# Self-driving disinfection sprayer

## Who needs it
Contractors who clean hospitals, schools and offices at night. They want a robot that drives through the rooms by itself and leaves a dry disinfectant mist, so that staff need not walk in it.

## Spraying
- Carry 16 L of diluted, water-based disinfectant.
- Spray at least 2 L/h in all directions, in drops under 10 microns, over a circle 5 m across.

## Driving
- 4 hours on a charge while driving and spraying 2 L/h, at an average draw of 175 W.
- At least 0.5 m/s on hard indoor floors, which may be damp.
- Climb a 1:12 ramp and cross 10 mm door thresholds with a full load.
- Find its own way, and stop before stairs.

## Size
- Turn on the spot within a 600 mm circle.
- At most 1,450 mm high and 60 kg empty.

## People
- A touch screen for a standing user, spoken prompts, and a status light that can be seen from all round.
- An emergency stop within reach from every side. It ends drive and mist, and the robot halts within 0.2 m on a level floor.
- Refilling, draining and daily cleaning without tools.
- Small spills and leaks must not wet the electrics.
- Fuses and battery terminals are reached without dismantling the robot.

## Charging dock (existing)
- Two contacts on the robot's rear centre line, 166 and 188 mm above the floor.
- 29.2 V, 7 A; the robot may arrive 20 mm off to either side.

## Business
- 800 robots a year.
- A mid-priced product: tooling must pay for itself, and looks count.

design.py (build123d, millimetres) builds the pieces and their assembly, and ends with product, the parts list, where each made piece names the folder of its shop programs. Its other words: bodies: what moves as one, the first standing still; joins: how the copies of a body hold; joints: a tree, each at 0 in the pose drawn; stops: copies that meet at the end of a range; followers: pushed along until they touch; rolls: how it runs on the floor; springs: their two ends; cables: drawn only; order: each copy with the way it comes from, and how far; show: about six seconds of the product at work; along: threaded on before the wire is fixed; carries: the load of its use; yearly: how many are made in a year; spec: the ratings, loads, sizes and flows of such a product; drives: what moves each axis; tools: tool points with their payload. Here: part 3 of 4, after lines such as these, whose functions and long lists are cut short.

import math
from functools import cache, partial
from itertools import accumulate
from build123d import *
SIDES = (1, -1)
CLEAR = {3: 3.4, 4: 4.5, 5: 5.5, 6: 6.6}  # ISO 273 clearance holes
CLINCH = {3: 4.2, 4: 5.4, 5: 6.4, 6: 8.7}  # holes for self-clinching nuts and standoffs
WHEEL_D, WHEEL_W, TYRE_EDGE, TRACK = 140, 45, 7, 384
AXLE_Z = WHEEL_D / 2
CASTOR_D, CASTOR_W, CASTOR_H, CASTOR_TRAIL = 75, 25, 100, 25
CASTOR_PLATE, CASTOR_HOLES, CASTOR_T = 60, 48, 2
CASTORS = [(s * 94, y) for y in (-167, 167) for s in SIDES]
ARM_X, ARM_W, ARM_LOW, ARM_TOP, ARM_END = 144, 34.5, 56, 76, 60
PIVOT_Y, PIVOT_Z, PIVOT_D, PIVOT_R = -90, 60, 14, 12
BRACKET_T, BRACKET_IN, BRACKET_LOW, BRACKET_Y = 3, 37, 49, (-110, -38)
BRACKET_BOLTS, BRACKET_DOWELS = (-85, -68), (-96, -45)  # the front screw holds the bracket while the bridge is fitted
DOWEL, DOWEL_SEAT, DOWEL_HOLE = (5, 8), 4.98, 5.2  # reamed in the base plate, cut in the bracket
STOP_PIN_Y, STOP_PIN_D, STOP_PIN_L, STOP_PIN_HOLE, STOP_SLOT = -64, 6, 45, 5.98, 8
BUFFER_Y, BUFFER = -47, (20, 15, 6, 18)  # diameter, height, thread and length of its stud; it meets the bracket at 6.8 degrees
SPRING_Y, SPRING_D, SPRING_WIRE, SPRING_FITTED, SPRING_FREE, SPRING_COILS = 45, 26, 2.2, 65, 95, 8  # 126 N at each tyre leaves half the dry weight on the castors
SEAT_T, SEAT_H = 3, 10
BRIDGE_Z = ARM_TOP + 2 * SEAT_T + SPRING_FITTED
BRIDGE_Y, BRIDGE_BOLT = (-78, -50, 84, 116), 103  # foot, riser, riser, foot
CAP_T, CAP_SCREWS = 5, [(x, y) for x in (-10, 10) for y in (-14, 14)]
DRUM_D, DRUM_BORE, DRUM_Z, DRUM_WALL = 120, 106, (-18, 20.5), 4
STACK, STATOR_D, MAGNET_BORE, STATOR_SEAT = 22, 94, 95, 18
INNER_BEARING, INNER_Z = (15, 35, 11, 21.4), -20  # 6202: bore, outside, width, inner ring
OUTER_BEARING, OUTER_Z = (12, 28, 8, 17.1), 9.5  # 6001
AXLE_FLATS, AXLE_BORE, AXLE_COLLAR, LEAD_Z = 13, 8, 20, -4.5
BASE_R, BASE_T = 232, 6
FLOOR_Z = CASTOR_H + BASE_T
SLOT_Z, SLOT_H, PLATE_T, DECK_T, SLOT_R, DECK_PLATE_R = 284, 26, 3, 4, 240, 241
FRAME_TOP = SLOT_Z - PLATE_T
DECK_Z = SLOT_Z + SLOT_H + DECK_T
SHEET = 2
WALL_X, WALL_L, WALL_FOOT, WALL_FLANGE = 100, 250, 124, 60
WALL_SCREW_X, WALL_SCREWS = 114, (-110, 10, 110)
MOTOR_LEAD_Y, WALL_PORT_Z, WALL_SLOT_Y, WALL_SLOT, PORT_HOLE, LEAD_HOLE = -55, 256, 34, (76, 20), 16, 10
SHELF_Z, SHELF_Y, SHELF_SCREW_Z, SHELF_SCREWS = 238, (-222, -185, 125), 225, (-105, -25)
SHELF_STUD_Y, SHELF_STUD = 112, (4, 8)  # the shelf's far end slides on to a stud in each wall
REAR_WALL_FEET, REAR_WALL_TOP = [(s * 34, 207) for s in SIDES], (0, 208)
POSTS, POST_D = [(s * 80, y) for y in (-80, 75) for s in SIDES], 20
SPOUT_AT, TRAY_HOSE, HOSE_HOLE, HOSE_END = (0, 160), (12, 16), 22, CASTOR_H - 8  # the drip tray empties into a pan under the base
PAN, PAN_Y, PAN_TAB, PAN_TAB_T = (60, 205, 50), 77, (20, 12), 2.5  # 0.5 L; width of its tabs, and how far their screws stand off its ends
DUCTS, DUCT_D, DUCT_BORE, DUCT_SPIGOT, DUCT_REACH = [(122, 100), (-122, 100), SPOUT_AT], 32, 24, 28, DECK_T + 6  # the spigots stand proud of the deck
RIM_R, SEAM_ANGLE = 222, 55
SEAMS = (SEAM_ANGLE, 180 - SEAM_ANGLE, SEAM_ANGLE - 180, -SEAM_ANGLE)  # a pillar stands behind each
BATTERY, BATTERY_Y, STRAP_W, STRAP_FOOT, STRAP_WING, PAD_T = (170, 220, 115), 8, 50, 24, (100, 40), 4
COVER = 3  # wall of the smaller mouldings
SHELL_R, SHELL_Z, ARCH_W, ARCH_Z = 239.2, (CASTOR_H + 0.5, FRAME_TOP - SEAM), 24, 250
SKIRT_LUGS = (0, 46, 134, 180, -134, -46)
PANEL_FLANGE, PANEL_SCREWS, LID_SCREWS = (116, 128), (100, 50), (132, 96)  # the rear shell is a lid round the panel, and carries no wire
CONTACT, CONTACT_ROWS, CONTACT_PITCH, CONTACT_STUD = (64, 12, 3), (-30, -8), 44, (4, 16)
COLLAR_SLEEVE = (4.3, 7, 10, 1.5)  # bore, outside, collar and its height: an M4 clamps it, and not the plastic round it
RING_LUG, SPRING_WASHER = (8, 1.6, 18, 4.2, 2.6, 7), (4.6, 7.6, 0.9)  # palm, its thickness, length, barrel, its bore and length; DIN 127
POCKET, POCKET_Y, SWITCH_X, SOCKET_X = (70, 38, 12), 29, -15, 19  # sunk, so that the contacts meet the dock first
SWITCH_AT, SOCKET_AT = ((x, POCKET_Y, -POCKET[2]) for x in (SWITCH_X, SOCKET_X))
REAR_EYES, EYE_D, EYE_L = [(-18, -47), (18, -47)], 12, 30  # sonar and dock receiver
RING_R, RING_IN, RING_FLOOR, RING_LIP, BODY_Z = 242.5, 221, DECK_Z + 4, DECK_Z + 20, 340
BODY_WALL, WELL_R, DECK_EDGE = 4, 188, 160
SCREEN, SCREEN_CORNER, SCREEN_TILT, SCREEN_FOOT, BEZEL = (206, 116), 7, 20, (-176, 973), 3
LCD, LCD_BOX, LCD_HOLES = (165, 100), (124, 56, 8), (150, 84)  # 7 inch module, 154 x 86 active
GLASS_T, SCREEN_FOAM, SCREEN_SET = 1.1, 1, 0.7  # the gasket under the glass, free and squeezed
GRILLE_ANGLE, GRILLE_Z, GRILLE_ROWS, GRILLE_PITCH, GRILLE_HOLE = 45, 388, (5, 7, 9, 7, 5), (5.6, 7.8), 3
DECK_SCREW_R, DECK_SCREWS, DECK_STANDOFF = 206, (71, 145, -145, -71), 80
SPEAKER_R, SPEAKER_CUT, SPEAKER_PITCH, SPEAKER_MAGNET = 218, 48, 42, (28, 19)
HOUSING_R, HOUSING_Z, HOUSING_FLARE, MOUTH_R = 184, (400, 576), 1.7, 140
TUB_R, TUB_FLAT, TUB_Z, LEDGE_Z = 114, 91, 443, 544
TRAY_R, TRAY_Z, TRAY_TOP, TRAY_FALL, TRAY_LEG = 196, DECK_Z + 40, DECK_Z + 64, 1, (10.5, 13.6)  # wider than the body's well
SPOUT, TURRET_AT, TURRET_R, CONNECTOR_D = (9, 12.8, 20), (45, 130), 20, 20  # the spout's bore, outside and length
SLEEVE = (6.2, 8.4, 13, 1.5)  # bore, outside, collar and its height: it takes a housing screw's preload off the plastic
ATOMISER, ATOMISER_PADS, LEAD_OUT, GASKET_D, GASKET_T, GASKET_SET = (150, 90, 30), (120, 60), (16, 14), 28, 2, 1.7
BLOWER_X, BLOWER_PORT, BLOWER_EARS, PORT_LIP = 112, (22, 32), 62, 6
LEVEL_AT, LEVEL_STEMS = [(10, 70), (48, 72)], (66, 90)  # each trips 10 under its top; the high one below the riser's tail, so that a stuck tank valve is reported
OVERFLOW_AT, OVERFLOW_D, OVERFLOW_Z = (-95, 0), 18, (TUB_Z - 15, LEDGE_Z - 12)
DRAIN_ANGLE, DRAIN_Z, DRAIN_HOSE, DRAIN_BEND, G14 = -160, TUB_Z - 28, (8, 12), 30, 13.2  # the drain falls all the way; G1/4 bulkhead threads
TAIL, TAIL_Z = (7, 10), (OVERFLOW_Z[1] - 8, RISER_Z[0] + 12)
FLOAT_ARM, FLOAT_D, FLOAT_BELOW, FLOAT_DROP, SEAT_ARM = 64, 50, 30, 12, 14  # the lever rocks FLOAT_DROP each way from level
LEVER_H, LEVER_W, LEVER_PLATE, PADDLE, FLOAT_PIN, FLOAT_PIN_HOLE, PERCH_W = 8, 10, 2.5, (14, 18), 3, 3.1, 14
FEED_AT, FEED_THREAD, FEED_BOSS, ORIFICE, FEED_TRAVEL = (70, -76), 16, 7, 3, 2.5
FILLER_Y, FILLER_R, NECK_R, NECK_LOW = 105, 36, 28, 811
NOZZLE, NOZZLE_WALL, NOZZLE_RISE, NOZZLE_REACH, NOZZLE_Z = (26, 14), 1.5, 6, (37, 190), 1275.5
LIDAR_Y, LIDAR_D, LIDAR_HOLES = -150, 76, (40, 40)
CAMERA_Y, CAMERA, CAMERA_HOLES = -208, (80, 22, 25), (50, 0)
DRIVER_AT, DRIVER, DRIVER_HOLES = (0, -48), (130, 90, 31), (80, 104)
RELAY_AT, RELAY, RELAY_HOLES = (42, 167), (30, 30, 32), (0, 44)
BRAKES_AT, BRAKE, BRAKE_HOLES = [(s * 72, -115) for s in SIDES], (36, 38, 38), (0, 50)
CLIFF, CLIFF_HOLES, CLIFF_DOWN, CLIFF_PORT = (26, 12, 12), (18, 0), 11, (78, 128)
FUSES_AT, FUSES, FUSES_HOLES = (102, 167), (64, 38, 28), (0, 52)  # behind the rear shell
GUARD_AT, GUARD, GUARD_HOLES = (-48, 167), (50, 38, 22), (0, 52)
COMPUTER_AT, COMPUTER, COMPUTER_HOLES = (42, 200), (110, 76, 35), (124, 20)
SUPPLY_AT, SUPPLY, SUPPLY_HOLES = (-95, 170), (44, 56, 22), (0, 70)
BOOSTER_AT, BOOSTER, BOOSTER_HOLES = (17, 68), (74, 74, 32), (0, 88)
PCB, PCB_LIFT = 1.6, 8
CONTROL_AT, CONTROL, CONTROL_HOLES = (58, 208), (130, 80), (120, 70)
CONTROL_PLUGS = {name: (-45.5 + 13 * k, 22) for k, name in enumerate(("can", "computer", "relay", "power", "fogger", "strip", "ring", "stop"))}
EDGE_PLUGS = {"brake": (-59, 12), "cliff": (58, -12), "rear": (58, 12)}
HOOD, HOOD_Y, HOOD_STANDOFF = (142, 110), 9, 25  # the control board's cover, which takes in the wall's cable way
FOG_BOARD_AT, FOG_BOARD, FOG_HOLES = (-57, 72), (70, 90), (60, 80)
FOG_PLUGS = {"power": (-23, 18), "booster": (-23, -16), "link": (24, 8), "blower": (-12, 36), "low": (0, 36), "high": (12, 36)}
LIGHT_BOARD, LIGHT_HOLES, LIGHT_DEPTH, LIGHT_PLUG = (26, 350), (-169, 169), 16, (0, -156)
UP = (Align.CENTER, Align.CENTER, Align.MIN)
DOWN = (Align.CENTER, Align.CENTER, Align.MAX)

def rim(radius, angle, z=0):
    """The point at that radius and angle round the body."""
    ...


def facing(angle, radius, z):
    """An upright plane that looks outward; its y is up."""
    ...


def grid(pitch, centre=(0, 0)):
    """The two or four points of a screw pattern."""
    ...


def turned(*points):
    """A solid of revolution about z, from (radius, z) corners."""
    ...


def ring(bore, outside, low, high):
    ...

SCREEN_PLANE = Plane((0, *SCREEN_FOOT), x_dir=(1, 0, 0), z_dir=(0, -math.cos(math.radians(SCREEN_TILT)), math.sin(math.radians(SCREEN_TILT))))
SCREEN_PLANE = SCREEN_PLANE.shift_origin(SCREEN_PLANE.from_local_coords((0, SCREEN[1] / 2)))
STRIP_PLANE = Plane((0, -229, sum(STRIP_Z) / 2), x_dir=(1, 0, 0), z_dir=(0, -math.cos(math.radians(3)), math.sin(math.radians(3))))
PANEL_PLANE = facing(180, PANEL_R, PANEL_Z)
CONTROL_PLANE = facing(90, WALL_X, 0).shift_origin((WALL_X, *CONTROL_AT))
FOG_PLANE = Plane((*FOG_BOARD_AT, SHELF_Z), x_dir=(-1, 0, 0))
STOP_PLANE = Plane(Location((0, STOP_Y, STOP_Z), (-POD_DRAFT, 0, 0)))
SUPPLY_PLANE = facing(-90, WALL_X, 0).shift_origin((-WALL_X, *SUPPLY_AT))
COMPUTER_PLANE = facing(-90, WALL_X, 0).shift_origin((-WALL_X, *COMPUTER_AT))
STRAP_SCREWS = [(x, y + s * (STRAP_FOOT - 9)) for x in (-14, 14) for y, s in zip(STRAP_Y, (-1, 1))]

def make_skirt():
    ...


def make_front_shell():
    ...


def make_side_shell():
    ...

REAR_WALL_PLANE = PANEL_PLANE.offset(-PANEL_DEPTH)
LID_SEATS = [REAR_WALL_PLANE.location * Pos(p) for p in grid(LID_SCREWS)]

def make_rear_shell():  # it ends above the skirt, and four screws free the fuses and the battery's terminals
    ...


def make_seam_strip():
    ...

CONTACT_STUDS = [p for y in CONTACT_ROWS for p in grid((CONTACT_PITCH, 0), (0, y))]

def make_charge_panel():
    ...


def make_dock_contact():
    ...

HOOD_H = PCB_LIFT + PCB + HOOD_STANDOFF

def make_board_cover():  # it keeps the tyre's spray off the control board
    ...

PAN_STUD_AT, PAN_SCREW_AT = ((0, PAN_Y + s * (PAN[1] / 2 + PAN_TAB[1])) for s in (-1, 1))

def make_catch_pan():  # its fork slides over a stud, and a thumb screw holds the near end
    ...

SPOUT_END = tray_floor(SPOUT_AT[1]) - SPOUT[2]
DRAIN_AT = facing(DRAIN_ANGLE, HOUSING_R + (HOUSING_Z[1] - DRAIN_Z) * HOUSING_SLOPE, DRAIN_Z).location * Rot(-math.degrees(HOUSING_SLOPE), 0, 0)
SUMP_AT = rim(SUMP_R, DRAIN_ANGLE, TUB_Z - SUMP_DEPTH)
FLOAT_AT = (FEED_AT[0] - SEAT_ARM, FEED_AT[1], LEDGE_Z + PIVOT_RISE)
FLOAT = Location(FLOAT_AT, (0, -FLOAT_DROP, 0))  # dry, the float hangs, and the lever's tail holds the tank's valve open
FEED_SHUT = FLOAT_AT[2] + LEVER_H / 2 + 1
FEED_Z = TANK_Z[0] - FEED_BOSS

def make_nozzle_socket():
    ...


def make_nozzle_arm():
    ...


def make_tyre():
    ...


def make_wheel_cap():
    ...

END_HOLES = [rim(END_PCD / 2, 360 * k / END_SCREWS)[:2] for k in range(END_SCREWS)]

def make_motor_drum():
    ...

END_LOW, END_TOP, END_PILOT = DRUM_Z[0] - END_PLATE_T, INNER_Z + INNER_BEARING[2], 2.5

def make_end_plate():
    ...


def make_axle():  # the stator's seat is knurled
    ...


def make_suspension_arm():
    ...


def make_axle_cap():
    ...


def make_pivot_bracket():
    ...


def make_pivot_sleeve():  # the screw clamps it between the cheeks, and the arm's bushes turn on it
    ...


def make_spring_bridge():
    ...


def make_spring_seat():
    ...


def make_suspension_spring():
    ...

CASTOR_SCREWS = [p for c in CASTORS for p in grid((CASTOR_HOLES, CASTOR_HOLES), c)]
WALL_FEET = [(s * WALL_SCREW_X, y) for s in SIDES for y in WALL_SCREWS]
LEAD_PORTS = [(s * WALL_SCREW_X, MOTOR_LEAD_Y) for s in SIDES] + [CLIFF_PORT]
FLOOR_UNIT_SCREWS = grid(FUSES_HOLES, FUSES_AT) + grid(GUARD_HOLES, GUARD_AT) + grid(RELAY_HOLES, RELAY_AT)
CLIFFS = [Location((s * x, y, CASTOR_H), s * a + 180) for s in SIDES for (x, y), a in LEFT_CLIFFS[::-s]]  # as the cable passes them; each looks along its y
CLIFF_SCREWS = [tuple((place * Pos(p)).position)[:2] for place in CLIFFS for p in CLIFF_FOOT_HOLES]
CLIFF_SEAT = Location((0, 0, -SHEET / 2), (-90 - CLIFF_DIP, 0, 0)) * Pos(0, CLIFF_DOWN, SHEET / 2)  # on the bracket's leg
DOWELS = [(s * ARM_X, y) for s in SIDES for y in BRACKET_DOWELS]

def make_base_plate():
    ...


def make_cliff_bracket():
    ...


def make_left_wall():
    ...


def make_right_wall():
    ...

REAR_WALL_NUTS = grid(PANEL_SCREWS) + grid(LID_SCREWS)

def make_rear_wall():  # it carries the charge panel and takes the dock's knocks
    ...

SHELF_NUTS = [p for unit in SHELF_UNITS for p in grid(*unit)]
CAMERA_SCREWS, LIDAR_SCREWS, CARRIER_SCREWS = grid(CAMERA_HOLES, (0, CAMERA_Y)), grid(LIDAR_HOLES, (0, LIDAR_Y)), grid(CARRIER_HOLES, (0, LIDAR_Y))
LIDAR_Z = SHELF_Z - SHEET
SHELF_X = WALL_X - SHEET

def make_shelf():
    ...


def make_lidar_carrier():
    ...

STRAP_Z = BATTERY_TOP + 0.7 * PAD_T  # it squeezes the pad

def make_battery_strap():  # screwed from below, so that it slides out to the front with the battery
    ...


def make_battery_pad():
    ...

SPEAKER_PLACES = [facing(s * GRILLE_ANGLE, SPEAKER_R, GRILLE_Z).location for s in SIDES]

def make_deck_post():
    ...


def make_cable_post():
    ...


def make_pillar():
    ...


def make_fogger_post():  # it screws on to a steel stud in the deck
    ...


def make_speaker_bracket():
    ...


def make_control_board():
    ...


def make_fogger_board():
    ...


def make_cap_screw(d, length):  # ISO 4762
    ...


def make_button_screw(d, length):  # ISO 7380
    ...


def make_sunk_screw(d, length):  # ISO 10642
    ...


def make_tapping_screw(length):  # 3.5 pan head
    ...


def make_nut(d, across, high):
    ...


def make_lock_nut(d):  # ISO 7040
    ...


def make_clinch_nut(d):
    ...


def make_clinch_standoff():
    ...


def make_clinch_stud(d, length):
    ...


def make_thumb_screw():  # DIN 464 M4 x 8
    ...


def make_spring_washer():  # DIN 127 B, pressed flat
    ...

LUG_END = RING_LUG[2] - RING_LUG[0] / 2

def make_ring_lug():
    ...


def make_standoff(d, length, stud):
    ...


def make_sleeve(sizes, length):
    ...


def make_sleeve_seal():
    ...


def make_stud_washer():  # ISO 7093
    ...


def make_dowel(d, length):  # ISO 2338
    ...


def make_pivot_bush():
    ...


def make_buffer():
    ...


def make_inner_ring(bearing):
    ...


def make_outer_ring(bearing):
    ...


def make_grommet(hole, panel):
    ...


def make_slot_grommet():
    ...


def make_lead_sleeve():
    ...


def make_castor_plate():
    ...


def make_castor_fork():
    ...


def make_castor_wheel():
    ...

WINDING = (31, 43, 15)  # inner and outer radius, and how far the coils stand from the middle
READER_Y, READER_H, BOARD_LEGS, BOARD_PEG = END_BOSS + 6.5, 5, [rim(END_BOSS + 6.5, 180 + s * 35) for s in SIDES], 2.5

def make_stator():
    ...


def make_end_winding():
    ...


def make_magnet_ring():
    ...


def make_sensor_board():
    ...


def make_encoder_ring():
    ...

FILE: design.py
# ---------------------------------------------------------------- bought: electrics and fluid parts

def flanged_unit(size, pitch, fins=0, flange=SHEET):
    """A cased unit on z = 0, with an ear at each of its screws and cooling fins on top."""
    with BuildPart() as unit:
        with BuildSketch():
            RectangleRounded(*size[:2], 2)
        extrude(amount=size[2])
        if fins:
            with Locations((0, 0, size[2])):
                with GridLocations(size[0] / (fins + 1), 0, fins, 1):
                    Box(size[0] / (fins + 1) - 2, size[1], 8, mode=Mode.SUBTRACT)
        with BuildSketch():
            for x, y in grid(pitch):
                along_x = pitch[0] > size[0]
                with Locations((0, y) if along_x else (x, 0)):
                    SlotCenterToCenter(pitch[0] if along_x else pitch[1], 10, rotation=0 if along_x else 90)
            with Locations(*grid(pitch)):
                Circle(CLEAR[4] / 2, mode=Mode.SUBTRACT)
        extrude(amount=flange)
    return unit.part


BATTERY_POSTS = [(40, 85), (68, 85), (-42, 45)]  # plus, minus and charge port in their insulating boots: x and height on the rear face


def make_battery():
    with BuildPart() as battery:
        Box(*BATTERY, align=UP)
        fillet(battery.edges(), 3)
        with Locations(*[Location((x, BATTERY[1] / 2, z), (-90, 0, 0)) for x, z in BATTERY_POSTS]):
            Cylinder(9, 6, align=UP)
    return battery.part


LIDAR_BODY, LIDAR_H = SLOT_Z + 4 - LIDAR_Z, SLOT_Z + SLOT_H - 3 - LIDAR_Z


def make_lidar():
    r = LIDAR_D / 2
    with BuildPart() as lidar:
        add(turned((0, 0), (r, 0), (r, LIDAR_BODY - 2), (r - 2, LIDAR_BODY), (r - 5, LIDAR_BODY), (r - 7, LIDAR_H - 2), (r - 9, LIDAR_H), (0, LIDAR_H)))
        with Locations(*grid(LIDAR_HOLES)):
            Cylinder(2, 8, align=UP, mode=Mode.SUBTRACT)
    return lidar.part


def make_depth_camera():
    with BuildPart() as camera:
        with BuildSketch(Plane.XZ):
            RectangleRounded(CAMERA[0], CAMERA[2], 6, align=(Align.CENTER, Align.MIN))
        extrude(amount=CAMERA[1] / 2, both=True)
        with Locations(*[Location((x, -CAMERA[1] / 2, 15), (90, 0, 0)) for x in (-25, 0, 25)]):
            Cylinder(5, 2, mode=Mode.SUBTRACT)  # lenses and projector
        with Locations(*grid(CAMERA_HOLES)):
            Cylinder(2, 8, align=UP, mode=Mode.SUBTRACT)
    return camera.part


def make_cliff_sensor():
    with BuildPart() as sensor:
        with BuildSketch():
            RectangleRounded(*CLIFF[:2], 2)
        extrude(amount=CLIFF[2])
        with Locations(*[(x, y, CLIFF[2]) for x, y in grid((7, 0))]):
            Hole(2.5, 1)  # emitter and receiver
        with Locations(*grid(CLIFF_HOLES)):
            Cylinder(1.5, 6, align=UP, mode=Mode.SUBTRACT)
    return sensor.part


def make_rear_eye():
    r = EYE_D / 2
    return turned((0, -EYE_L), (r, -EYE_L), (r, 0), (r + 1.5, 0), (r + 1.5, 2), (r - 1, 2), (r - 1, 1), (0, 1))


def make_screen_glass():
    with BuildPart() as glass:
        with BuildSketch(Plane.XY.offset(SCREEN_SET)):
            RectangleRounded(*SCREEN, SCREEN_CORNER)
        extrude(amount=GLASS_T)
    return glass.part


def make_touch_computer():
    with BuildPart() as computer:
        with Locations((0, 0, SCREEN_SET)):
            Box(*LCD, BODY_WALL + SCREEN_SET, align=DOWN)
        with Locations(*grid(LCD_HOLES)):
            Cylinder(1.5, BODY_WALL, align=DOWN, mode=Mode.SUBTRACT)
        with BuildSketch(Plane.XY.offset(-BODY_WALL)):
            RectangleRounded(*LCD_BOX[:2], 3)
        extrude(amount=-LCD_BOX[2])
    return computer.part


def make_speaker():
    with BuildPart() as speaker:
        with BuildSketch():
            RectangleRounded(52, 52, 5)
            with GridLocations(SPEAKER_PITCH, SPEAKER_PITCH, 2, 2):
                Circle(CLEAR[3] / 2, mode=Mode.SUBTRACT)
        extrude(amount=1)
        r, depth = SPEAKER_MAGNET[0] / 2, SPEAKER_MAGNET[1]
        add(turned((0, 0), (22.5, 0), (r, -11), (r, -depth), (0, -depth)))  # basket and magnet
        add(turned((0, 1), (21.5, 1), (7, -8), (0, -6)), mode=Mode.SUBTRACT)  # cone
    return speaker.part


TAPE_R, TAPE_Z = RING_IN + COVER + 0.05, DECK_Z + 8


def make_led_tape():
    with BuildPart() as tape:
        add(ring(2 * TAPE_R, 2 * TAPE_R + 3, TAPE_Z, TAPE_Z + 10))
        with Locations((0, TAPE_R, TAPE_Z)):
            Box(10, 10, 30, mode=Mode.SUBTRACT)
    return tape.part


def make_stop_body():
    with BuildPart() as body:
        add(turned((0, -13), (11, -13), (11, 0), (14.75, 0), (14.75, 10), (13.75, 11), (9.15, 11), (9.15, 5), (0, 5)))
    return body.part


def make_stop_head():
    with BuildPart() as head:
        with Locations((0, 0, 20)):
            Cylinder(20, 19, align=UP)
        fillet(head.edges().group_by(Axis.Z)[-1], 9)
        with Locations((0, 0, 10)):
            Cylinder(9, 12, align=UP)
    return head.part


def make_stop_contacts():
    with BuildPart() as contacts:
        with Locations((0, 0, -13)):
            Box(24, 24, 6, align=DOWN)
            with Locations((0, 0, -6)):
                with GridLocations(10, 0, 2, 1):
                    Box(9.7, 38, 28, align=DOWN)
    return contacts.part


def make_main_switch():
    return turned((0, -34), (10, -34), (10, -13), (11, -13), (11, 0), (14, 0), (14, 3), (12, 5), (4.05, 5), (4.05, 0), (6.1, 0), (6.1, -5), (0, -5))


def make_switch_knob():
    with BuildPart() as knob:
        with BuildSketch(Plane.XY.offset(5.1)):
            SlotOverall(22, 8.5, rotation=90)
        extrude(amount=6)
        add(turned((0, 5.1), (4, 5.1), (4, -0.1), (6, -0.1), (6, -4.9), (0, -4.9)))
    return knob.part


def make_charge_socket():
    return turned((0, -16), (6, -16), (6, -11), (8, -11), (8, 0), (9.5, 0), (9.5, 2), (8, 2), (8, 6), (6.3, 6), (6.3, -4), (0, -4))


def make_atomiser():
    with BuildPart() as atomiser:
        with BuildSketch():
            RectangleRounded(*ATOMISER[:2], 12)
        extrude(amount=ATOMISER[2])
        with Locations((0, 0, ATOMISER[2])):
            with GridLocations(46, 42, 3, 2):
                Cylinder(14, 3, align=UP)
                Cylinder(10, 6, mode=Mode.SUBTRACT)  # ceramic discs
        Cylinder(LEAD_OUT[0] / 2, LEAD_OUT[1], align=DOWN)  # threaded, sealed lead-out
    return atomiser.part


def make_blower():
    with BuildPart() as blower:
        with BuildSketch(Plane.YZ):
            with Locations((14, -46)):
                Circle(36)
            Rectangle(BLOWER_PORT[1] + 6, 46, align=(Align.CENTER, Align.MAX))
        extrude(amount=14, both=True)
        with BuildSketch():
            RectangleRounded(28, BLOWER_EARS + 12, 4)
        extrude(amount=-7)
        Box(*BLOWER_PORT, 46, align=DOWN, mode=Mode.SUBTRACT)  # outlet
        with Locations(Location((-11, 14, -46), (0, 90, 0))):
            Cylinder(24, 30, align=UP, mode=Mode.SUBTRACT)  # inlet
            Cylinder(10, 20, align=UP)  # impeller hub
        with Locations(*grid((0, BLOWER_EARS))):
            Hole(2, 10)
    return blower.part


def make_level_switch(stem):
    return turned((0, -13), (5, -13), (5, 0), (10, 0), (10, 4), (4, 4), (4, stem - 25), (12, stem - 25), (12, stem - 6), (4, stem - 6), (4, stem), (0, stem))


BARB_L, DRAIN_BORE, ELBOW, VALVE_L = 15, 6, (19, 14, 10), 41  # the elbow's collar, and its barb's root behind and beside it
TAP_AT = Location((0, 0, 27), (-90, 0, 0))
ELBOWS = [Location(SUMP_AT, DRAIN_ANGLE - 90) * Pos(0, 0, -COVER), DRAIN_AT * Location((0, 0, -COVER - ELBOW[0] ** 2 / 8 / (HOUSING_R - COVER)), -90)]  # under the sump, and in the wall
BARB_ROOT = Location((0, -ELBOW[2], -ELBOW[1]), (-90, 0, 0))
HOSE_ENDS = [elbow * BARB_ROOT * Pos(0, 0, -1) for elbow in ELBOWS]


def barb():
    r = DRAIN_HOSE[0] / 2
    return turned((DRAIN_BORE / 2, 0), (r, 0), (r, -9), (r + 0.5, -9), (r - 0.2, -BARB_L), (DRAIN_BORE / 2, -BARB_L))


def make_drain_elbow():
    collar, back, down = ELBOW
    with BuildPart() as elbow:
        add(turned((0, 12), (G14 / 2, 12), (G14 / 2, 0), (collar / 2, 0), (collar / 2, -4), (7, -4), (7, -back - 7), (0, -back - 7)))
        with Locations(BARB_ROOT):
            Cylinder(6, down, align=UP)
            add(barb())
            Cylinder(DRAIN_BORE / 2, down, align=UP, mode=Mode.SUBTRACT)
        with Locations((0, 0, 12)):
            Cylinder(DRAIN_BORE / 2 + 0.5, 16 + back, align=DOWN, mode=Mode.SUBTRACT)
    return elbow.part


def make_drain_hose():
    start, end = HOSE_ENDS
    bend = Pos(0, 0, -BARB_L - DRAIN_BEND - 2)
    with BuildPart() as hose:
        with BuildLine():
            FilletPolyline(*[p.position for p in (start, start * bend, end * bend, end)], radius=DRAIN_BEND)
        with BuildSketch(start):
            Circle(DRAIN_HOSE[1] / 2)
            Circle(DRAIN_HOSE[0] / 2, mode=Mode.SUBTRACT)
        sweep()
    return hose.part


def make_tray_hose():
    return ring(*TRAY_HOSE, HOSE_END, SPOUT_END + SPOUT[2] - 2)


def make_riser_tail():  # soft, so that it folds away when the tank stands on its foot ring
    return ring(*TAIL, *TAIL_Z)


def make_hose_clip(d):
    with BuildPart() as clip:
        add(ring(d - 0.5, d + 0.7, -7, -1))
        with Locations((d / 2, 0, -1)):
            Box(3, 4, 6, align=(Align.MIN, Align.CENTER, Align.MAX))  # its ear, pinched shut
    return clip.part


DUCKBILL_D = OVERFLOW_D + 3.5


def make_duckbill():  # it passes what overflows, but not the blower's mist
    with BuildPart() as valve:
        for d, lips, tip, mode in ((DUCKBILL_D, 2.4, -30, Mode.ADD), (OVERFLOW_D - 0.6, 0.2, -28, Mode.SUBTRACT)):
            with BuildPart(mode=mode):
                with BuildSketch(Plane.XZ):
                    Polygon((d, 0), (-d, 0), (-d, -13), (-d / 2, -13), (-lips / 2, tip), (lips / 2, tip), (d / 2, -13), (d, -13), align=None)
                extrude(amount=d, both=True)
                Cylinder(d / 2, -tip, align=DOWN, mode=Mode.INTERSECT)
    return valve.part


FEED_SEAT, FEED_ROOF = -6, FEED_BOSS + 1

def make_tank_valve():  # a light spring, which isn't drawn, shuts it when the tank is lifted
    r, top = FEED_THREAD / 2, FEED_BOSS + COVER
    with BuildPart() as valve:
        add(turned((1.05, top), (r, top), (r, -4), (r - 1, FEED_SEAT - 1), (4.5, FEED_SEAT - 2), (3, FEED_SEAT - 2), (3, FEED_SEAT), (r - 1.5, FEED_SEAT), (r - 1.5, FEED_ROOF), (1.05, FEED_ROOF)))
        with Locations((0, 0, -4)):
            add(make_nut(FEED_THREAD - 1, 22, 4))
        with Locations((4.2, 0, top)):
            Hole(ORIFICE / 2, COVER)
    return valve.part


def make_tank_valve_stem():
    seat, collar = FEED_Z + FEED_SEAT - FEED_SHUT, FEED_Z + FEED_ROOF - FEED_TRAVEL - FEED_SHUT
    return turned((0, 0), (0.5, 0.2), (1, 1), (1, seat), (4, seat), (4, seat + 2), (1, seat + 2), (1, collar - 1), (2, collar - 1), (2, collar), (1, collar), (1, collar + 5), (0, collar + 5))


def make_float():
    drop = FLOAT_BELOW + LEVER_H / 2 - LEVER_PLATE
    with BuildPart() as ball:
        Cylinder(5, drop, align=DOWN)
        with Locations((0, 0, -drop)):
            Sphere(FLOAT_D / 2)
        Hole(2, 8)
    return ball.part


CONNECTOR_BACK, PLUG_Z = 18, (3, 45)


def make_fogger_socket():
    r, flange = CONNECTOR_D / 2, PLUG_Z[0]
    return turned((0, -CONNECTOR_BACK), (r - 2, -CONNECTOR_BACK), (r - 2, -12), (r, -12), (r, 0), (r + 3, 0), (r + 3, flange), (r, flange), (r, flange + 10), (0, flange + 10))


def make_fogger_plug():
    r, (low, top) = CONNECTOR_D / 2, PLUG_Z
    return turned((r, low), (r + 2.5, low), (r + 2.5, low + 18), (r + 0.5, low + 20), (r, top), (0, top), (0, low + 12), (r, low + 12))


def make_drain_valve():
    with BuildPart() as valve:
        add(turned((G14 / 2, 0), (10.5, 0), (10.5, VALVE_L), (2.5, VALVE_L), (2.5, 11), (G14 / 2, 11)))
        with Locations(Location((0, 0, VALVE_L), (180, 0, 0))):
            add(barb())  # for a hose to a bucket
        with Locations(TAP_AT):
            add(turned((0, -6.1), (5.05, -6.1), (5.05, 6.1), (3.05, 6.1), (3.05, 12), (0, 12)), mode=Mode.SUBTRACT)
    return valve.part


def make_drain_tap():  # it lies across the valve: shut
    with BuildPart() as tap:
        with BuildSketch(Plane.XY.offset(11)):
            SlotOverall(24, 10.5)
        extrude(amount=7)
        add(turned((0, -6), (5, -6), (5, 6), (3, 6), (3, 11), (0, 11)))
        Cylinder(2.5, 20, rotation=(0, 90, 0), mode=Mode.SUBTRACT)
    return tap.part


def make_strainer():
    return turned((0, -45), (20, -45), (NECK_R - 4.6, 0), (NECK_R - 0.5, 0), (NECK_R - 0.5, 1), (NECK_R - 5.2, 1), (19.4, -44.4), (0, -44.4))


# ---------------------------------------------------------------- harness

def run(d, finish, *corners, on="frame", moving=None):
    """A cable on one body, along straight runs whose corners are rounded; moving is another body that carries its first run."""
    points = [Vector(c) for c in corners]
    ways = [(b - a).normalized() for a, b in zip(points, points[1:])]
    through = [(points[0], ways[0])]
    for corner, before, after in zip(points[1:], ways, ways[1:]):
        lead = 3.4 * d * math.tan(math.radians(before.get_angle(after)) / 2)
        through += [(corner - before * lead, before), (corner + after * lead, after)]
    through.append((points[-1], ways[-1]))
    if moving:
        through = through[:2] + through[4:]  # the loop between arm and frame hangs free
    rounded = lambda v, digits: [round(c, digits) for c in v]
    return {"d": d, "finish": finish, "through": [[moving if moving and k < 2 else on, rounded(p, 1), rounded(w, 3)] for k, (p, w) in enumerate(through)]}


def beside(step, *corners):
    """The corners of a run that lies beside those; step leads across to it where they start."""
    points = [Vector(c) for c in corners]
    ways = [(b - a).normalized() for a, b in zip(points, points[1:])]
    shifts = [step]
    for way, onward in zip(ways, [*ways[1:], ways[-1]]):
        mitre = way + onward
        shifts.append(shifts[-1] - way * (shifts[-1].dot(mitre) / way.dot(mitre)))
    return [p + shift for p, shift in zip(points, shifts)]


def twin(d, side, *corners):
    """A red and a black wire side by side; side is the way from one to the other where they start."""
    return [run(d, colour, *beside(Vector(side) * 0.6 * d * s, *corners)) for s, colour in zip(SIDES, ("red plastic", "black rubber"))]


HUBS = [Location((s * TRACK / 2, 0, AXLE_Z), (0, s * 90, 0)) for s in SIDES]
SHEATH_END = LEAD_Z - 12  # in the axle's bore


def motor_wires(hub, body):
    """From the end of the motor cable's sheath: three phases to the winding, and the bundle of Hall and encoder cores to their board."""
    phases = [(1.5, [(x, y, SHEATH_END), (x, y, LEAD_Z - y), (x, 14, LEAD_Z - y), (out, 24, LEAD_Z - y), (out, math.sqrt(WINDING[0] ** 2 - out ** 2), -STACK / 2 - 1)])
              for x, y, out in ((-2, 0, -9), (2, 0, 9), (0, -2, 6))]
    signals = (2.4, [(0, 0, SHEATH_END), (0, 0, LEAD_Z), (0, 22, LEAD_Z), (0, READER_Y, READER_H - WINDING[2])])
    return [run(d, f"{colour} plastic", *[(hub * Pos(p)).position for p in corners], on=body) for (d, corners), colour in zip([*phases, signals], ("yellow", "green", "blue", "grey"))]


def fogger_leads():
    """From the plug round a service loop in the drip tray, so that the fogger lifts out and is set aside before it is unplugged."""
    top, low, high = TRAY_TOP + PLUG_Z[1], TRAY_Z + 14, TRAY_TOP + 20
    loop = [(*TURRET_AT, top), (*TURRET_AT, top + 24), (88, 98, top + 24), (88, 98, low), (135, 20, low), (110, -80, low), (30, -120, low), (0, -90, low + 8), (0, -45, high)]
    to_switch = lambda x, y: [(x, 10, high), (x, y, high), (x, y, TUB_Z - 13)]
    tails = ((3, 6, to_switch(*LEVEL_AT[0])), (4, 2, [(0, 0, high), (0, 0, TUB_Z + GASKET_SET - LEAD_OUT[1])]), (3, -2, to_switch(*LEVEL_AT[1])),
             (3, -6, [(BLOWER_X, 14, high + 20), (BLOWER_X, 14, LEDGE_Z - COVER - 82)]))
    return [run(d, "black rubber", *beside(Vector(0.6, 0.8) * step, *loop), *tail) for d, step, tail in tails]


CONTACT_SEATS = [PANEL_PLANE.location * Location((x, y, -COVER), (180, 0, 0)) for x, y in CONTACT_STUDS]
LUG_SEATS = [seat * Location((0, 0, COLLAR_SLEEVE[3]), 180) for seat in CONTACT_SEATS[1::2]]


def cliff_cables():
    """One cable from the control board's side of the base plate to the first sensor, and on from each to the next; it passes the drives on their inner side."""
    low, inner, front = CASTOR_H - 7, WALL_X - 8, -122
    tail = lambda k, s, reach: [(CLIFFS[k] * CLIFF_SEAT * Pos(1.6 * s, 0, -depth)).position for depth in (0, reach)]
    level = lambda *points: [(*p, low) for p in points]
    ways = [level((inner, 112), (inner, front + 8)), level((inner, front - 6), (34, -150)), level((0, -180)), level((-34, -150), (-inner, front - 6)), level((-inner, front + 8), (-inner, 112))]
    return tail(0, -1, 12), [run(2.5, "grey plastic", *tail(k, 1, 12), *way, *tail(k + 1, -1, 12)[::-1]) for k, way in enumerate(ways)]


def harness():
    red, black, grey = "red plastic", "black rubber", "grey plastic"
    across, along = (1, 0, 0), (0, 1, 0)
    port, under_tray, rear = WALL_PORT_Z, TRAY_Z - 13, BATTERY_Y + BATTERY[1] / 2 + 6
    plus, minus, charge = [Vector(x, rear, FLOOR_Z + z) for x, z in BATTERY_POSTS]
    back = lambda p, reach: [p, p + Vector(0, reach, 0)]
    panel = lambda x, y, depth: [PANEL_PLANE.from_local_coords((x, y, -depth - reach)) for reach in (24, 0)]
    screen = lambda x: [SCREEN_PLANE.from_local_coords((x, -LCD_BOX[1] / 2 - reach, -9.5)) for reach in (0, 30)]
    column = lambda x: [(x, -190, 925), (x, -197, 860)]
    on_board = lambda plane, at, reach: [plane.from_local_coords((*at, z)) for z in (PCB_LIFT + PCB, reach)]
    control = lambda name, dy=0, dz=0: [p + Vector(0, dy, dz) for p in on_board(CONTROL_PLANE, (CONTROL_PLUGS | EDGE_PLUGS)[name], 26)]

    def fog(name, z, x=None, y=None):
        """From a plug of the fogger board up to that height, and on to that x or y."""
        a, b = on_board(FOG_PLANE, FOG_PLUGS[name], z - SHELF_Z)
        return [a, b, (x or b.X, y or b.Y, z)]

    def from_rear(name, dz=0):
        """Through the rear notch of the control board's cover."""
        a, b = control(name, dz=dz)
        return [b + Vector(0, 28, 0), b, a]

    def to_shelf(name, x, z, dy=0):
        """From a plug of the control board through the wall's cable way."""
        a, b = control(name, dy)
        return [a, b, (b.X, b.Y, z), (x, b.Y, z)]

    def to_deck(name, dx, dy, aside=0):
        x, y = DUCTS[0][0] + dx, DUCTS[0][1] + dy
        a, b = control(name, aside)
        return [a, b, (b.X, b.Y, b.Z + 16), (x, y, FRAME_TOP - 17), (x, y, under_tray)]

    def riser(at, size, x, y, *heights):
        """From a terminal on top of a unit on the base plate, straight up."""
        return [(at[0] + x, at[1] + y, z) for z in (FLOOR_Z + size[2], *heights)]

    def to_socket(dx, dy, z, k):
        """Up the right cable post and across the deck, into the drip tray's turret."""
        x, y, level, pin = DUCTS[1][0] + dx, DUCTS[1][1] + dy, under_tray - 4 * k, (TURRET_AT[0] + 3 * k - 5, TURRET_AT[1] + 4 - 3 * k)
        return [(x, y, z), (x, y, level), (0, y + 5, level), (*pin, level), (*pin, TRAY_TOP - CONNECTOR_BACK)]

    def to_stop(s):
        """Up the column, and round a loop that lets its back cover be set aside."""
        x, y, terminal = 54, -199 - 2.2 * s, STOP_PLANE.from_local_coords((5 * s, -19, -40))
        return [(124 + 2 * s, -60, under_tray), (116 + 2 * s, -142 - 2 * s, under_tray - 6), (x, y, under_tray - 6), (x, y, 880), (-42, y + 4, 880), (-42, y + 10, 925), (40, y + 10, 925),
                (40, -160 - 2 * s, 975), (terminal.X, -146, 1003), (terminal.X, -135, terminal.Z), terminal]

    fuse, guard, relay = partial(riser, FUSES_AT, FUSES), partial(riser, GUARD_AT, GUARD), partial(riser, RELAY_AT, RELAY)
    driver_y, behind, (brake_x, brake_y) = DRIVER_AT[1] + DRIVER[1] / 2, SHELF_Y[2] + 10, BRAKES_AT[0]
    computer_y, computer_z = COMPUTER_AT[0] - COMPUTER[0] / 2, COMPUTER_AT[1] + COMPUTER[1] / 2
    first_cliff, cliff_chain = cliff_cables()
    lug = lambda seat: [(seat * Pos(LUG_END + reach, 0, RING_LUG[3] / 2 + out)).position for reach, out in ((10, 40), (10, 0), (-RING_LUG[5] + 1, 0))]
    cables = [
        run(4, red, *back(plus, 26), *panel(SWITCH_X - 5, POCKET_Y, POCKET[2] + 34)),
        run(4, red, *relay(-9, 9, 170), *panel(SWITCH_X + 5, POCKET_Y, POCKET[2] + 34)),
        *[run(4, red, *relay(x, y, 156), *fuse(-26, y, 156)[::-1]) for x, y in ((0, 9), (6, 0))],
        run(4, black, *back(minus, 29), *fuse(-26, -14, 156)[::-1]),
        *twin(2.5, across, charge, *guard(6, -14, charge.Z)[::-1]),
        *twin(2.5, across, *guard(18, 14, 200), *panel(SOCKET_X, POCKET_Y, POCKET[2] + 16)),
        *[run(2.5, colour, *guard(x, 14, seat.position.Z), *lug(seat)) for colour, x, seat in zip((black, red), (-4, -14), LUG_SEATS)],
        *twin(4, across, *fuse(-10, -14, SHELF_Z + 6), (60, behind, SHELF_Z + 6), (60, driver_y, SHELF_Z + 6)),
        *twin(3, along, *fuse(-14, 0, port + 16), (40, behind - 2, port + 16), *fog("power", port + 16, y=behind - 2)[::-1]),
        *twin(2, along, *to_shelf("power", 88, port - 4), (88, behind, port - 4), *fuse(6, -4, port - 4)[::-1]),
        run(3, grey, *to_shelf("relay", 72, port - 4, -1.5), (72, behind - 8, port - 4), *relay(9, -10, port - 4)[::-1]),
        run(1.6, red, *to_shelf("relay", 79, port - 4, 2.5), (79, behind, port - 4), *fuse(-4, 4, port - 4)[::-1]),
        *twin(1.6, along, *control("brake"), (WALL_X + 26, 4, port - 4), (86, 4, port - 4), (86, -24, SHELF_Z + 6), (86, brake_y + BRAKE[1] / 2, SHELF_Z + 6)),
        *twin(1.6, along, *[(s * (brake_x - BRAKE[0] / 2), brake_y + 11, port + 12) for s in SIDES]),
        run(2.5, grey, *first_cliff, (110, 124, CASTOR_H - 10), *[(*CLIFF_PORT, z) for z in (CASTOR_H - 10, 150)], *from_rear("cliff")),
        *cliff_chain,
        *[run(2.5, grey, *[PANEL_PLANE.from_local_coords((*at, -EYE_L - reach)) for reach in (0, 14 + 4 * k)], (110, 198 - 4 * k, 149), (146, 166 - 4 * k, 170), *from_rear("rear", 2 - 4 * k))
          for k, at in enumerate(REAR_EYES)],
        run(3, grey, *to_shelf("computer", WALL_X - 12, port + 3), (60, 16, port + 3), (-120, 16, port + 3), (-120, 16, computer_z)),
        run(3, grey, *to_shelf("can", 50, port), (50, driver_y, port)),
        run(3, grey, *to_shelf("fogger", WALL_X - 12, port + 3), (66, 56, port + 11), (66, 23, port + 11), *fog("link", port + 11, y=23)[::-1]),
        run(3.5, black, *fuse(18, 8, port + 6), (-70, FUSES_AT[1] + 14, port + 6), (-144, 130, port), (-144, SUPPLY_AT[0], port), (-110, SUPPLY_AT[0] - 14, 232),
            (-110, SUPPLY_AT[0] - 14, SUPPLY_AT[1] + SUPPLY[1] / 2)),
        run(3.5, black, (-WALL_X - SUPPLY[2], SUPPLY_AT[0], 182), (-142, SUPPLY_AT[0], 182), (-142, -55, 182), (-126, -32, 182), (-126, computer_y, 182)),
        run(4, black, (-128, computer_y, 222), (-129, LIDAR_Y + 10, 222), (-108, LIDAR_Y, 208), (0, LIDAR_Y, 208), (0, LIDAR_Y, LIDAR_Z)),
        run(4, black, (-129, computer_y, 208), (-134, -160, 208), (-105, -190, 250), (-70, CAMERA_Y, 250), (-CAMERA[0] / 2, CAMERA_Y, 250)),
        run(4, black, *screen(-45), *column(-55), (-55, -197, under_tray), (-116, -142, under_tray), (-125, -60, under_tray), *[(DUCTS[1][0] - 5, DUCTS[1][1] - 6, z) for z in (under_tray, computer_z)]),
        *[wire for s in SIDES for wire in twin(1.6, along, *to_deck("stop", 3 + 3 * s, 3 - 2 * s, 2.5 * s), *to_stop(s))],
        *twin(1.6, along, *to_deck("ring", -6, 3), (116, 150, under_tray + 4), (90, 168, under_tray + 4), (30, 185, under_tray + 3), (12, TAPE_R + 0.7, under_tray + 3), (12, TAPE_R + 0.7, TAPE_Z + 10)),
        *twin(1.6, along, *to_deck("strip", -4, -6), (116, -70, under_tray), (0, -150, under_tray), (0, -206, under_tray),
            *[STRIP_PLANE.from_local_coords((*LIGHT_PLUG, -LIGHT_DEPTH - PCB - reach)) for reach in (14, 0)]),
        *twin(2.5, along, *fog("booster", port + 4, x=BOOSTER_AT[0] - BOOSTER[0] / 2)),
        run(4, black, *[(BOOSTER_AT[0] - 12, y, port) for y in (BOOSTER_AT[1] + BOOSTER[1] / 2, behind + 2)], (DUCTS[1][0] - 3, behind + 2, port), *to_socket(-3, 7, port, 0)),
        *[wire for k, (name, dx, z) in enumerate((("blower", -1, port + 6), ("low", 3.5, port + 2.5), ("high", 8, port - 1)), 1)
          for wire in twin(1.6, along, *fog(name, z, x=DUCTS[1][0] + dx), *to_socket(dx, 0, z, k))],
        *fogger_leads(),
    ]
    for s, name, place, hub in zip(SIDES, ("left", "right"), SPEAKER_PLACES, HUBS):
        x, magnet = s * WALL_SCREW_X, SPEAKER_MAGNET[0] / 2
        cables += [
            *twin(1.6, across, *screen(s * 55), *column(s * 60), (s * 60, -197, GRILLE_Z), *[(place * Pos(-s * reach, 0, -15)).position for reach in (56, magnet)]),
            run(6, black, (hub * Pos(0, 0, SHEATH_END)).position, (s * 104, 0, AXLE_Z), (x, MOTOR_LEAD_Y, AXLE_Z), (x, MOTOR_LEAD_Y, 150), (s * 122, MOTOR_LEAD_Y, 200),
                (s * 122, MOTOR_LEAD_Y, port), (s * 80, MOTOR_LEAD_Y, port), (s * 80, brake_y + BRAKE[1] / 2, port), moving=f"{name} arm"),
            run(5, black, (s * (brake_x - BRAKE[0] / 2), brake_y + 3, port), (s * 34, brake_y + 3, port), (s * 34, driver_y - DRIVER[1], port)),
            *motor_wires(hub, f"{name} arm"),
        ]
    return cables


# ---------------------------------------------------------------- assembly

def places(points, z=0):
    return [Pos(p[0], p[1], z) for p in points]


if __name__ == "__main__":
    FLIP, REARWARD = Rot(180, 0, 0), Rot(-90, 0, 0)
    arms = [Pos(s * ARM_X, 0, 0) for s in SIDES]
    pivots = [a * Location((0, PIVOT_Y, PIVOT_Z), (0, 90, 0)) for a in arms]
    seats = [a * p for a in arms for p in (Pos(0, SPRING_Y, ARM_TOP), Pos(0, SPRING_Y, BRIDGE_Z) * FLIP)]
    castors = places(CASTORS, CASTOR_H)
    control, fog_board, computer, supply, panel, rear_wall, screen, strip, stop = (
        p.location for p in (CONTROL_PLANE, FOG_PLANE, COMPUTER_PLANE, SUPPLY_PLANE, PANEL_PLANE, REAR_WALL_PLANE, SCREEN_PLANE, STRIP_PLANE, STOP_PLANE))
    float_pivot, float_eye, turret = Pos(FLOAT_AT) * REARWARD, FLOAT * Pos(-FLOAT_ARM, 0, LEVER_H / 2), Pos(*TURRET_AT, TRAY_TOP)
    outward = lambda x, y, z: Location((x, y, z), (0, math.copysign(90, x), 0))
    wall_units = [unit * p for unit, pitch in ((computer, COMPUTER_HOLES), (supply, SUPPLY_HOLES)) for p in places(grid(pitch))]
    speaker_holes = [p * q for p in SPEAKER_PLACES for q in places(grid((SPEAKER_PITCH, SPEAKER_PITCH)))]
    nozzles = [Location((0, 0, NOZZLE_Z), (0, 0, 45 + 90 * k)) for k in range(4)]
    around = lambda radius, angles, z: [Pos(rim(radius, a, z)) for a in angles]
    m3x5, m3x6, m3x10, m4x6, m4x8, m4x12, m5x8, m5x12, m6x8, m6x20, m8x20 = (
        make_button_screw(*size) for size in ((3, 5), (3, 6), (3, 10), (4, 6), (4, 8), (4, 12), (5, 8), (5, 12), (6, 8), (6, 20), (8, 20)))
    cap5x12, cap5x16, cap5x20, cap6x10, cap6x16, cap6x20, cap6x40 = (make_cap_screw(*size) for size in ((5, 12), (5, 16), (5, 20), (6, 10), (6, 16), (6, 20), (6, 40)))
    m4_sunk, (tap9, tap13, tap16) = make_sunk_screw(4, 10), (make_tapping_screw(n) for n in (9.5, 13, 16))
    clinch3, clinch4, clinch5, clinch6 = map(make_clinch_nut, CLINCH)
    castor_plate, castor_fork, castor_wheel = make_castor_plate(), make_castor_fork(), make_castor_wheel()
    axle, stator, winding, sensor_board, encoder_ring = make_axle(), make_stator(), make_end_winding(), make_sensor_board(), make_encoder_ring()
    drum, end_plate, magnet_ring, tyre, wheel_cap = make_motor_drum(), make_end_plate(), make_magnet_ring(), make_tyre(), make_wheel_cap()
    races = [make(bearing) for bearing in (INNER_BEARING, OUTER_BEARING) for make in (make_inner_ring, make_outer_ring)]
    arm, bracket, bridge, axle_cap, seat, spring = make_suspension_arm(), make_pivot_bracket(), make_spring_bridge(), make_axle_cap(), make_spring_seat(), make_suspension_spring()
    bush, pivot_sleeve, pivot_screw, pivot_nut = make_pivot_bush(), make_pivot_sleeve(), make_cap_screw(8, 55), make_lock_nut(8)
    seat_nut, stop_pin, buffer = make_lock_nut(5), make_dowel(STOP_PIN_D, STOP_PIN_L), make_buffer()
    pillar, fogger_post, deck_post, cable_post = make_pillar(), make_fogger_post(), make_deck_post(), make_cable_post()
    grommet, slot_grommet, lead_grommet, lead_sleeve = make_grommet(PORT_HOLE, SHEET), make_slot_grommet(), make_grommet(LEAD_HOLE, BASE_T), make_lead_sleeve()
    clinch_standoff, board_standoff, deck_standoff = make_clinch_standoff(), make_standoff(3, HOOD_STANDOFF, 6), make_standoff(4, DECK_STANDOFF, 6)
    side_shell, seam_strip, contact, speaker, speaker_bracket = make_side_shell(), make_seam_strip(), make_dock_contact(), make_speaker(), make_speaker_bracket()
    sleeve, sleeve_seal, socket, nozzle_arm, level_nut = make_sleeve(SLEEVE, COVER + GASKET_SET), make_sleeve_seal(), make_nozzle_socket(), make_nozzle_arm(), make_nut(10, 14, 5)
    dowel, brake, cliff_sensor, eye_nut = make_dowel(*DOWEL), flanged_unit(BRAKE, BRAKE_HOLES), make_cliff_sensor(), make_nut(EYE_D, 17, 4)
    drain_clip, drain_elbow, stud_washer, cliff_bracket = make_hose_clip(DRAIN_HOSE[1]), make_drain_elbow(), make_stud_washer(), make_cliff_bracket()
    contact_stud, shelf_stud, collar_sleeve = make_clinch_stud(*CONTACT_STUD), make_clinch_stud(*SHELF_STUD), make_sleeve(COLLAR_SLEEVE, COVER)
    ring_lug, spring_washer, contact_nut = make_ring_lug(), make_spring_washer(), make_nut(4, 7, 3.2)
    washer_seats = [seat * Pos(0, 0, COLLAR_SLEEVE[3] + k % 2 * RING_LUG[1]) for k, seat in enumerate(CONTACT_SEATS)]

    assembly = Compound(children=[
        Location() * make_base_plate(),  # Base plate-1
        *[p * dowel for p in places(DOWELS, FLOOR_Z - DOWEL[1])],  # Bracket dowel
        *[p * cliff_bracket for p in CLIFFS],  # Cliff bracket
        *[p * CLIFF_SEAT * cliff_sensor for p in CLIFFS],  # Cliff sensor
        *[p * CLIFF_SEAT * q * FLIP * m3x6 for p in CLIFFS for q in places(grid(CLIFF_HOLES), -SHEET)],  # Cliff sensor screw
        *[p * FLIP * m4x8 for p in places(CLIFF_SCREWS, CASTOR_H - SHEET)],  # Cliff bracket screw
        Pos(*PAN_STUD_AT, CASTOR_H - COVER) * FLIP * collar_sleeve,  # Pan stud-1
        Pos(*PAN_STUD_AT, CASTOR_H - COVER - COLLAR_SLEEVE[3]) * FLIP * make_button_screw(4, 10),  # Pan stud screw-1
        Location() * make_catch_pan(),  # Catch pan-1
        Pos(*PAN_SCREW_AT, CASTOR_H - PAN_TAB_T) * FLIP * make_thumb_screw(),  # Pan screw-1
        Location() * make_skirt(),  # Skirt-1
        *[p * FLIP * m4x8 for p in around(RIM_R, SKIRT_LUGS, CASTOR_H - COVER)],  # Skirt screw
        *[p * castor_plate for p in castors],  # Castor plate
        *[p * castor_fork for p in castors],  # Castor fork
        *[p * castor_wheel for p in castors],  # Castor wheel
        *[p * FLIP * m6x8 for p in places(CASTOR_SCREWS, CASTOR_H - CASTOR_T)],  # Castor screw
        *[h * axle for h in HUBS],  # Axle
        *[h * Pos(0, 0, LEAD_Z) * REARWARD * lead_sleeve for h in HUBS],  # Lead sleeve
        *[h * stator for h in HUBS],  # Motor stator
        *[h * end * Pos(0, 0, STACK / 2) * winding for h in HUBS for end in (Location(), FLIP)],  # End winding
        *[h * sensor_board for h in HUBS],  # Hall and encoder board
        *[h * end_plate for h in HUBS],  # End plate
        *[h * encoder_ring for h in HUBS],  # Encoder ring
        *[h * Pos(0, 0, INNER_Z) * races[0] for h in HUBS],  # Inboard bearing inner ring
        *[h * Pos(0, 0, INNER_Z) * races[1] for h in HUBS],  # Inboard bearing outer ring
        *[h * Pos(0, 0, OUTER_Z) * races[2] for h in HUBS],  # Outboard bearing inner ring
        *[h * Pos(0, 0, OUTER_Z) * races[3] for h in HUBS],  # Outboard bearing outer ring
        *[h * drum for h in HUBS],  # Motor drum
        *[h * magnet_ring for h in HUBS],  # Motor rotor
        *[h * p * FLIP * m3x10 for h in HUBS for p in places(END_HOLES, END_LOW)],  # End plate screw
        *[h * tyre for h in HUBS],  # Tyre
        *[h * Pos(0, 0, DRUM_Z[1]) * wheel_cap for h in HUBS],  # Wheel cap
        *[a * bracket for a in arms],  # Pivot bracket
        *[a * Pos(0, y, CASTOR_H - BRACKET_T) * FLIP * clinch6 for a in arms for y in BRACKET_BOLTS],  # Bracket nut
        *[a * arm for a in arms],  # Suspension arm
        *[p * end * Pos(0, 0, ARM_W / 2) * bush for p in pivots for end in (Location(), FLIP)],  # Pivot bush
        *[p * pivot_sleeve for p in pivots],  # Pivot sleeve
        *[p * Pos(0, 0, BRACKET_IN / 2 + BRACKET_T) * pivot_screw for p in pivots],  # Pivot screw
        *[p * FLIP * Pos(0, 0, BRACKET_IN / 2 + BRACKET_T) * pivot_nut for p in pivots],  # Pivot nut
        *[p * Pos(0, STOP_PIN_Y - PIVOT_Y, -STOP_PIN_L / 2) * stop_pin for p in pivots],  # Droop pin
        *[a * Pos(0, BUFFER_Y, ARM_TOP) * buffer for a in arms],  # Bump buffer
        *[a * Pos(0, 0, AXLE_Z + AXLE_FLATS / 2) * axle_cap for a in arms],  # Axle cap
        *[a * p * cap5x12 for a in arms for p in places(CAP_SCREWS, AXLE_Z + AXLE_FLATS / 2 + CAP_T)],  # Axle cap screw
        *[p * seat for p in seats],  # Spring seat
        *[p * Pos(0, 0, SEAT_H) * cap5x16 for p in seats[::2]],  # Lower seat screw
        *[p * Pos(0, 0, SEAT_H) * cap5x20 for p in seats[1::2]],  # Upper seat screw
        *[a * Pos(0, SPRING_Y, BRIDGE_Z + BRACKET_T) * seat_nut for a in arms],  # Seat nut
        *[a * Pos(0, SPRING_Y, ARM_TOP + SEAT_T) * spring for a in arms],  # Suspension spring
        *[a * bridge for a in arms],  # Spring bridge
        *[a * Pos(0, BRACKET_BOLTS[0], FLOOR_Z) * cap6x16 for a in arms],  # Front bracket screw
        *[a * Pos(0, BRACKET_BOLTS[1], FLOOR_Z + BRACKET_T) * cap6x20 for a in arms],  # Rear bracket screw
        *[a * Pos(0, BRIDGE_BOLT, FLOOR_Z + BRACKET_T) * cap6x10 for a in arms],  # Bridge screw
        Pos(*SPOUT_AT, FLOOR_Z) * make_grommet(HOSE_HOLE, BASE_T),  # Hose grommet-1
        Pos(0, BATTERY_Y, FLOOR_Z) * make_battery(),  # Battery-1
        Pos(0, BATTERY_Y, STRAP_Z - PAD_T) * make_battery_pad(),  # Battery pad-1
        Location() * make_battery_strap(),  # Battery strap-1
        *[p * clinch5 for p in places(STRAP_SCREWS, FLOOR_Z + SHEET)],  # Strap nut
        *[p * FLIP * m5x12 for p in places(STRAP_SCREWS, CASTOR_H)],  # Strap screw
        Pos(*FUSES_AT, FLOOR_Z) * flanged_unit(FUSES, FUSES_HOLES),  # Fuse block-1
        Pos(*GUARD_AT, FLOOR_Z) * flanged_unit(GUARD, GUARD_HOLES, fins=5),  # Charge guard-1
        Pos(*RELAY_AT, FLOOR_Z) * flanged_unit(RELAY, RELAY_HOLES),  # Power relay-1
        *[p * m4x6 for p in places(FLOOR_UNIT_SCREWS, FLOOR_Z + SHEET)],  # Floor unit screw
        Location() * make_left_wall(),  # Left wall-1
        Location() * make_right_wall(),  # Right wall-1
        *[p * FLIP * clinch6 for p in places(POSTS, FRAME_TOP - SHEET)],  # Wall nut
        *[p * Pos(0, 0, -SHEET) * FLIP * clinch4 for p in wall_units],  # Wall unit nut
        *[outward(s * WALL_X, MOTOR_LEAD_Y, WALL_PORT_Z) * grommet for s in SIDES],  # Grommet
        *[outward(s * WALL_X, WALL_SLOT_Y, WALL_PORT_Z) * slot_grommet for s in SIDES],  # Slot grommet
        *[outward(s * WALL_X, SHELF_STUD_Y, SHELF_SCREW_Z) * FLIP * shelf_stud for s in SIDES],  # Shelf stud
        Location() * make_rear_wall(),  # Rear wall-1
        *[rear_wall * p * FLIP * clinch4 for p in places(REAR_WALL_NUTS, -SHEET)],  # Rear wall nut
        Pos(*REAR_WALL_TOP, FRAME_TOP - SHEET) * FLIP * clinch4,  # Slot plate nut-1
        *[p * m5x8 for p in places(WALL_FEET + REAR_WALL_FEET, FLOOR_Z + SHEET)],  # Wall screw
        *[p * lead_grommet for p in places(LEAD_PORTS, FLOOR_Z)],  # Lead grommet
        Location() * make_shelf(),  # Shelf-1

        *[outward(s * (SHELF_X - SHEET), y, SHELF_SCREW_Z) * FLIP * clinch4 for s in SIDES for y in SHELF_SCREWS],  # Shelf nut
        *[outward(s * WALL_X, y, SHELF_SCREW_Z) * m4x8 for s in SIDES for y in SHELF_SCREWS],  # Shelf screw
        Pos(*DRIVER_AT, SHELF_Z) * flanged_unit(DRIVER, DRIVER_HOLES, fins=12),  # Wheel driver-1
        Pos(*BOOSTER_AT, SHELF_Z) * flanged_unit(BOOSTER, BOOSTER_HOLES, fins=8),  # 48 V converter-1
        *[p * brake for p in places(BRAKES_AT, SHELF_Z)],  # Brake relay
        *[p * FLIP * clinch4 for p in places(SHELF_NUTS, SHELF_Z - SHEET)],  # Shelf unit nut
        *[p * m4x8 for p in places(SHELF_NUTS, SHELF_Z + SHEET)],  # Shelf unit screw
        *[fog_board * p * clinch_standoff for p in places(grid(FOG_HOLES), -SHEET)],  # Fogger standoff
        fog_board * Pos(0, 0, PCB_LIFT) * make_fogger_board(),  # Fogger board-1
        *[fog_board * p * m3x6 for p in places(grid(FOG_HOLES), PCB_LIFT + PCB)],  # Fogger board screw
        Pos(0, LIDAR_Y, LIDAR_Z) * make_lidar(),  # Lidar-1
        Pos(0, LIDAR_Y, LIDAR_Z - SHEET) * make_lidar_carrier(),  # Lidar carrier-1
        *[p * FLIP * m4x8 for p in places(LIDAR_SCREWS, LIDAR_Z - SHEET)],  # Lidar screw
        *[p * clinch4 for p in places(CARRIER_SCREWS, SHELF_Z)],  # Carrier nut
        *[p * FLIP * m4x8 for p in places(CARRIER_SCREWS, LIDAR_Z - SHEET)],  # Carrier screw
        Pos(0, CAMERA_Y, SHELF_Z) * make_depth_camera(),  # Depth camera-1
        *[p * FLIP * m4x8 for p in places(CAMERA_SCREWS, SHELF_Z - SHEET)],  # Camera screw
        *[control * p * clinch_standoff for p in places(grid(CONTROL_HOLES), -SHEET)],  # Control standoff
        control * Pos(0, 0, PCB_LIFT) * make_control_board(),  # Control board-1
        *[control * p * board_standoff for p in places(grid(CONTROL_HOLES), PCB_LIFT + PCB)],  # Cover standoff
        control * make_board_cover(),  # Board cover-1
        *[control * p * m3x6 for p in places(grid(CONTROL_HOLES), HOOD_H + SHEET)],  # Board cover screw
        computer * flanged_unit(COMPUTER, COMPUTER_HOLES, fins=10),  # Navigation computer-1
        supply * flanged_unit(SUPPLY, SUPPLY_HOLES, fins=4),  # 12 V converter-1
        *[p * Pos(0, 0, SHEET) * m4x8 for p in wall_units],  # Wall unit screw
        *[p * pillar for p in around(RIM_R, SEAMS, FLOOR_Z)],  # Pillar
        Location() * make_rear_shell(),  # Rear shell-1
        *[p * Pos(0, 0, COVER) * m4x8 for p in LID_SEATS],  # Rear shell screw
        *[Rot(0, 0, angle) * side_shell for angle in (0, 180)],  # Side shell
        *[facing(angle, SHELL_R, 0).location * seam_strip for angle in SEAMS],  # Seam strip
        panel * make_charge_panel(),  # Charge panel-1
        *[rear_wall * p * m4x8 for p in places(grid(PANEL_SCREWS), COVER)],  # Charge panel screw
        *[panel * Pos(0, y) * contact for y in CONTACT_ROWS],  # Dock contact
        *[p * Pos(0, 0, -COVER - CONTACT[2]) * contact_stud for p in CONTACT_SEATS],  # Contact stud
        *[p * collar_sleeve for p in CONTACT_SEATS],  # Contact sleeve
        *[p * ring_lug for p in LUG_SEATS],  # Contact lug
        *[p * spring_washer for p in washer_seats],  # Contact washer
        *[p * Pos(0, 0, SPRING_WASHER[2]) * contact_nut for p in washer_seats],  # Contact nut
        panel * Pos(SWITCH_AT) * make_main_switch(),  # Main switch-1
        panel * Pos(SWITCH_AT) * make_switch_knob(),  # Main switch knob-1
        panel * Pos(SWITCH_AT) * Pos(0, 0, -COVER) * FLIP * make_nut(22, 26, 4),  # Main switch nut-1
        panel * Pos(SOCKET_AT) * make_charge_socket(),  # Charge socket-1
        panel * Pos(SOCKET_AT) * Pos(0, 0, -COVER) * FLIP * make_nut(16, 19, 3),  # Charge socket nut-1
        panel * Pos(REAR_EYES[0]) * make_rear_eye(),  # Rear sonar-1
        panel * Pos(REAR_EYES[1]) * make_rear_eye(),  # Dock receiver-1
        *[panel * p * FLIP * eye_nut for p in places(REAR_EYES, -COVER)],  # Rear sensor nut
        Location() * make_front_shell(),  # Front shell-1
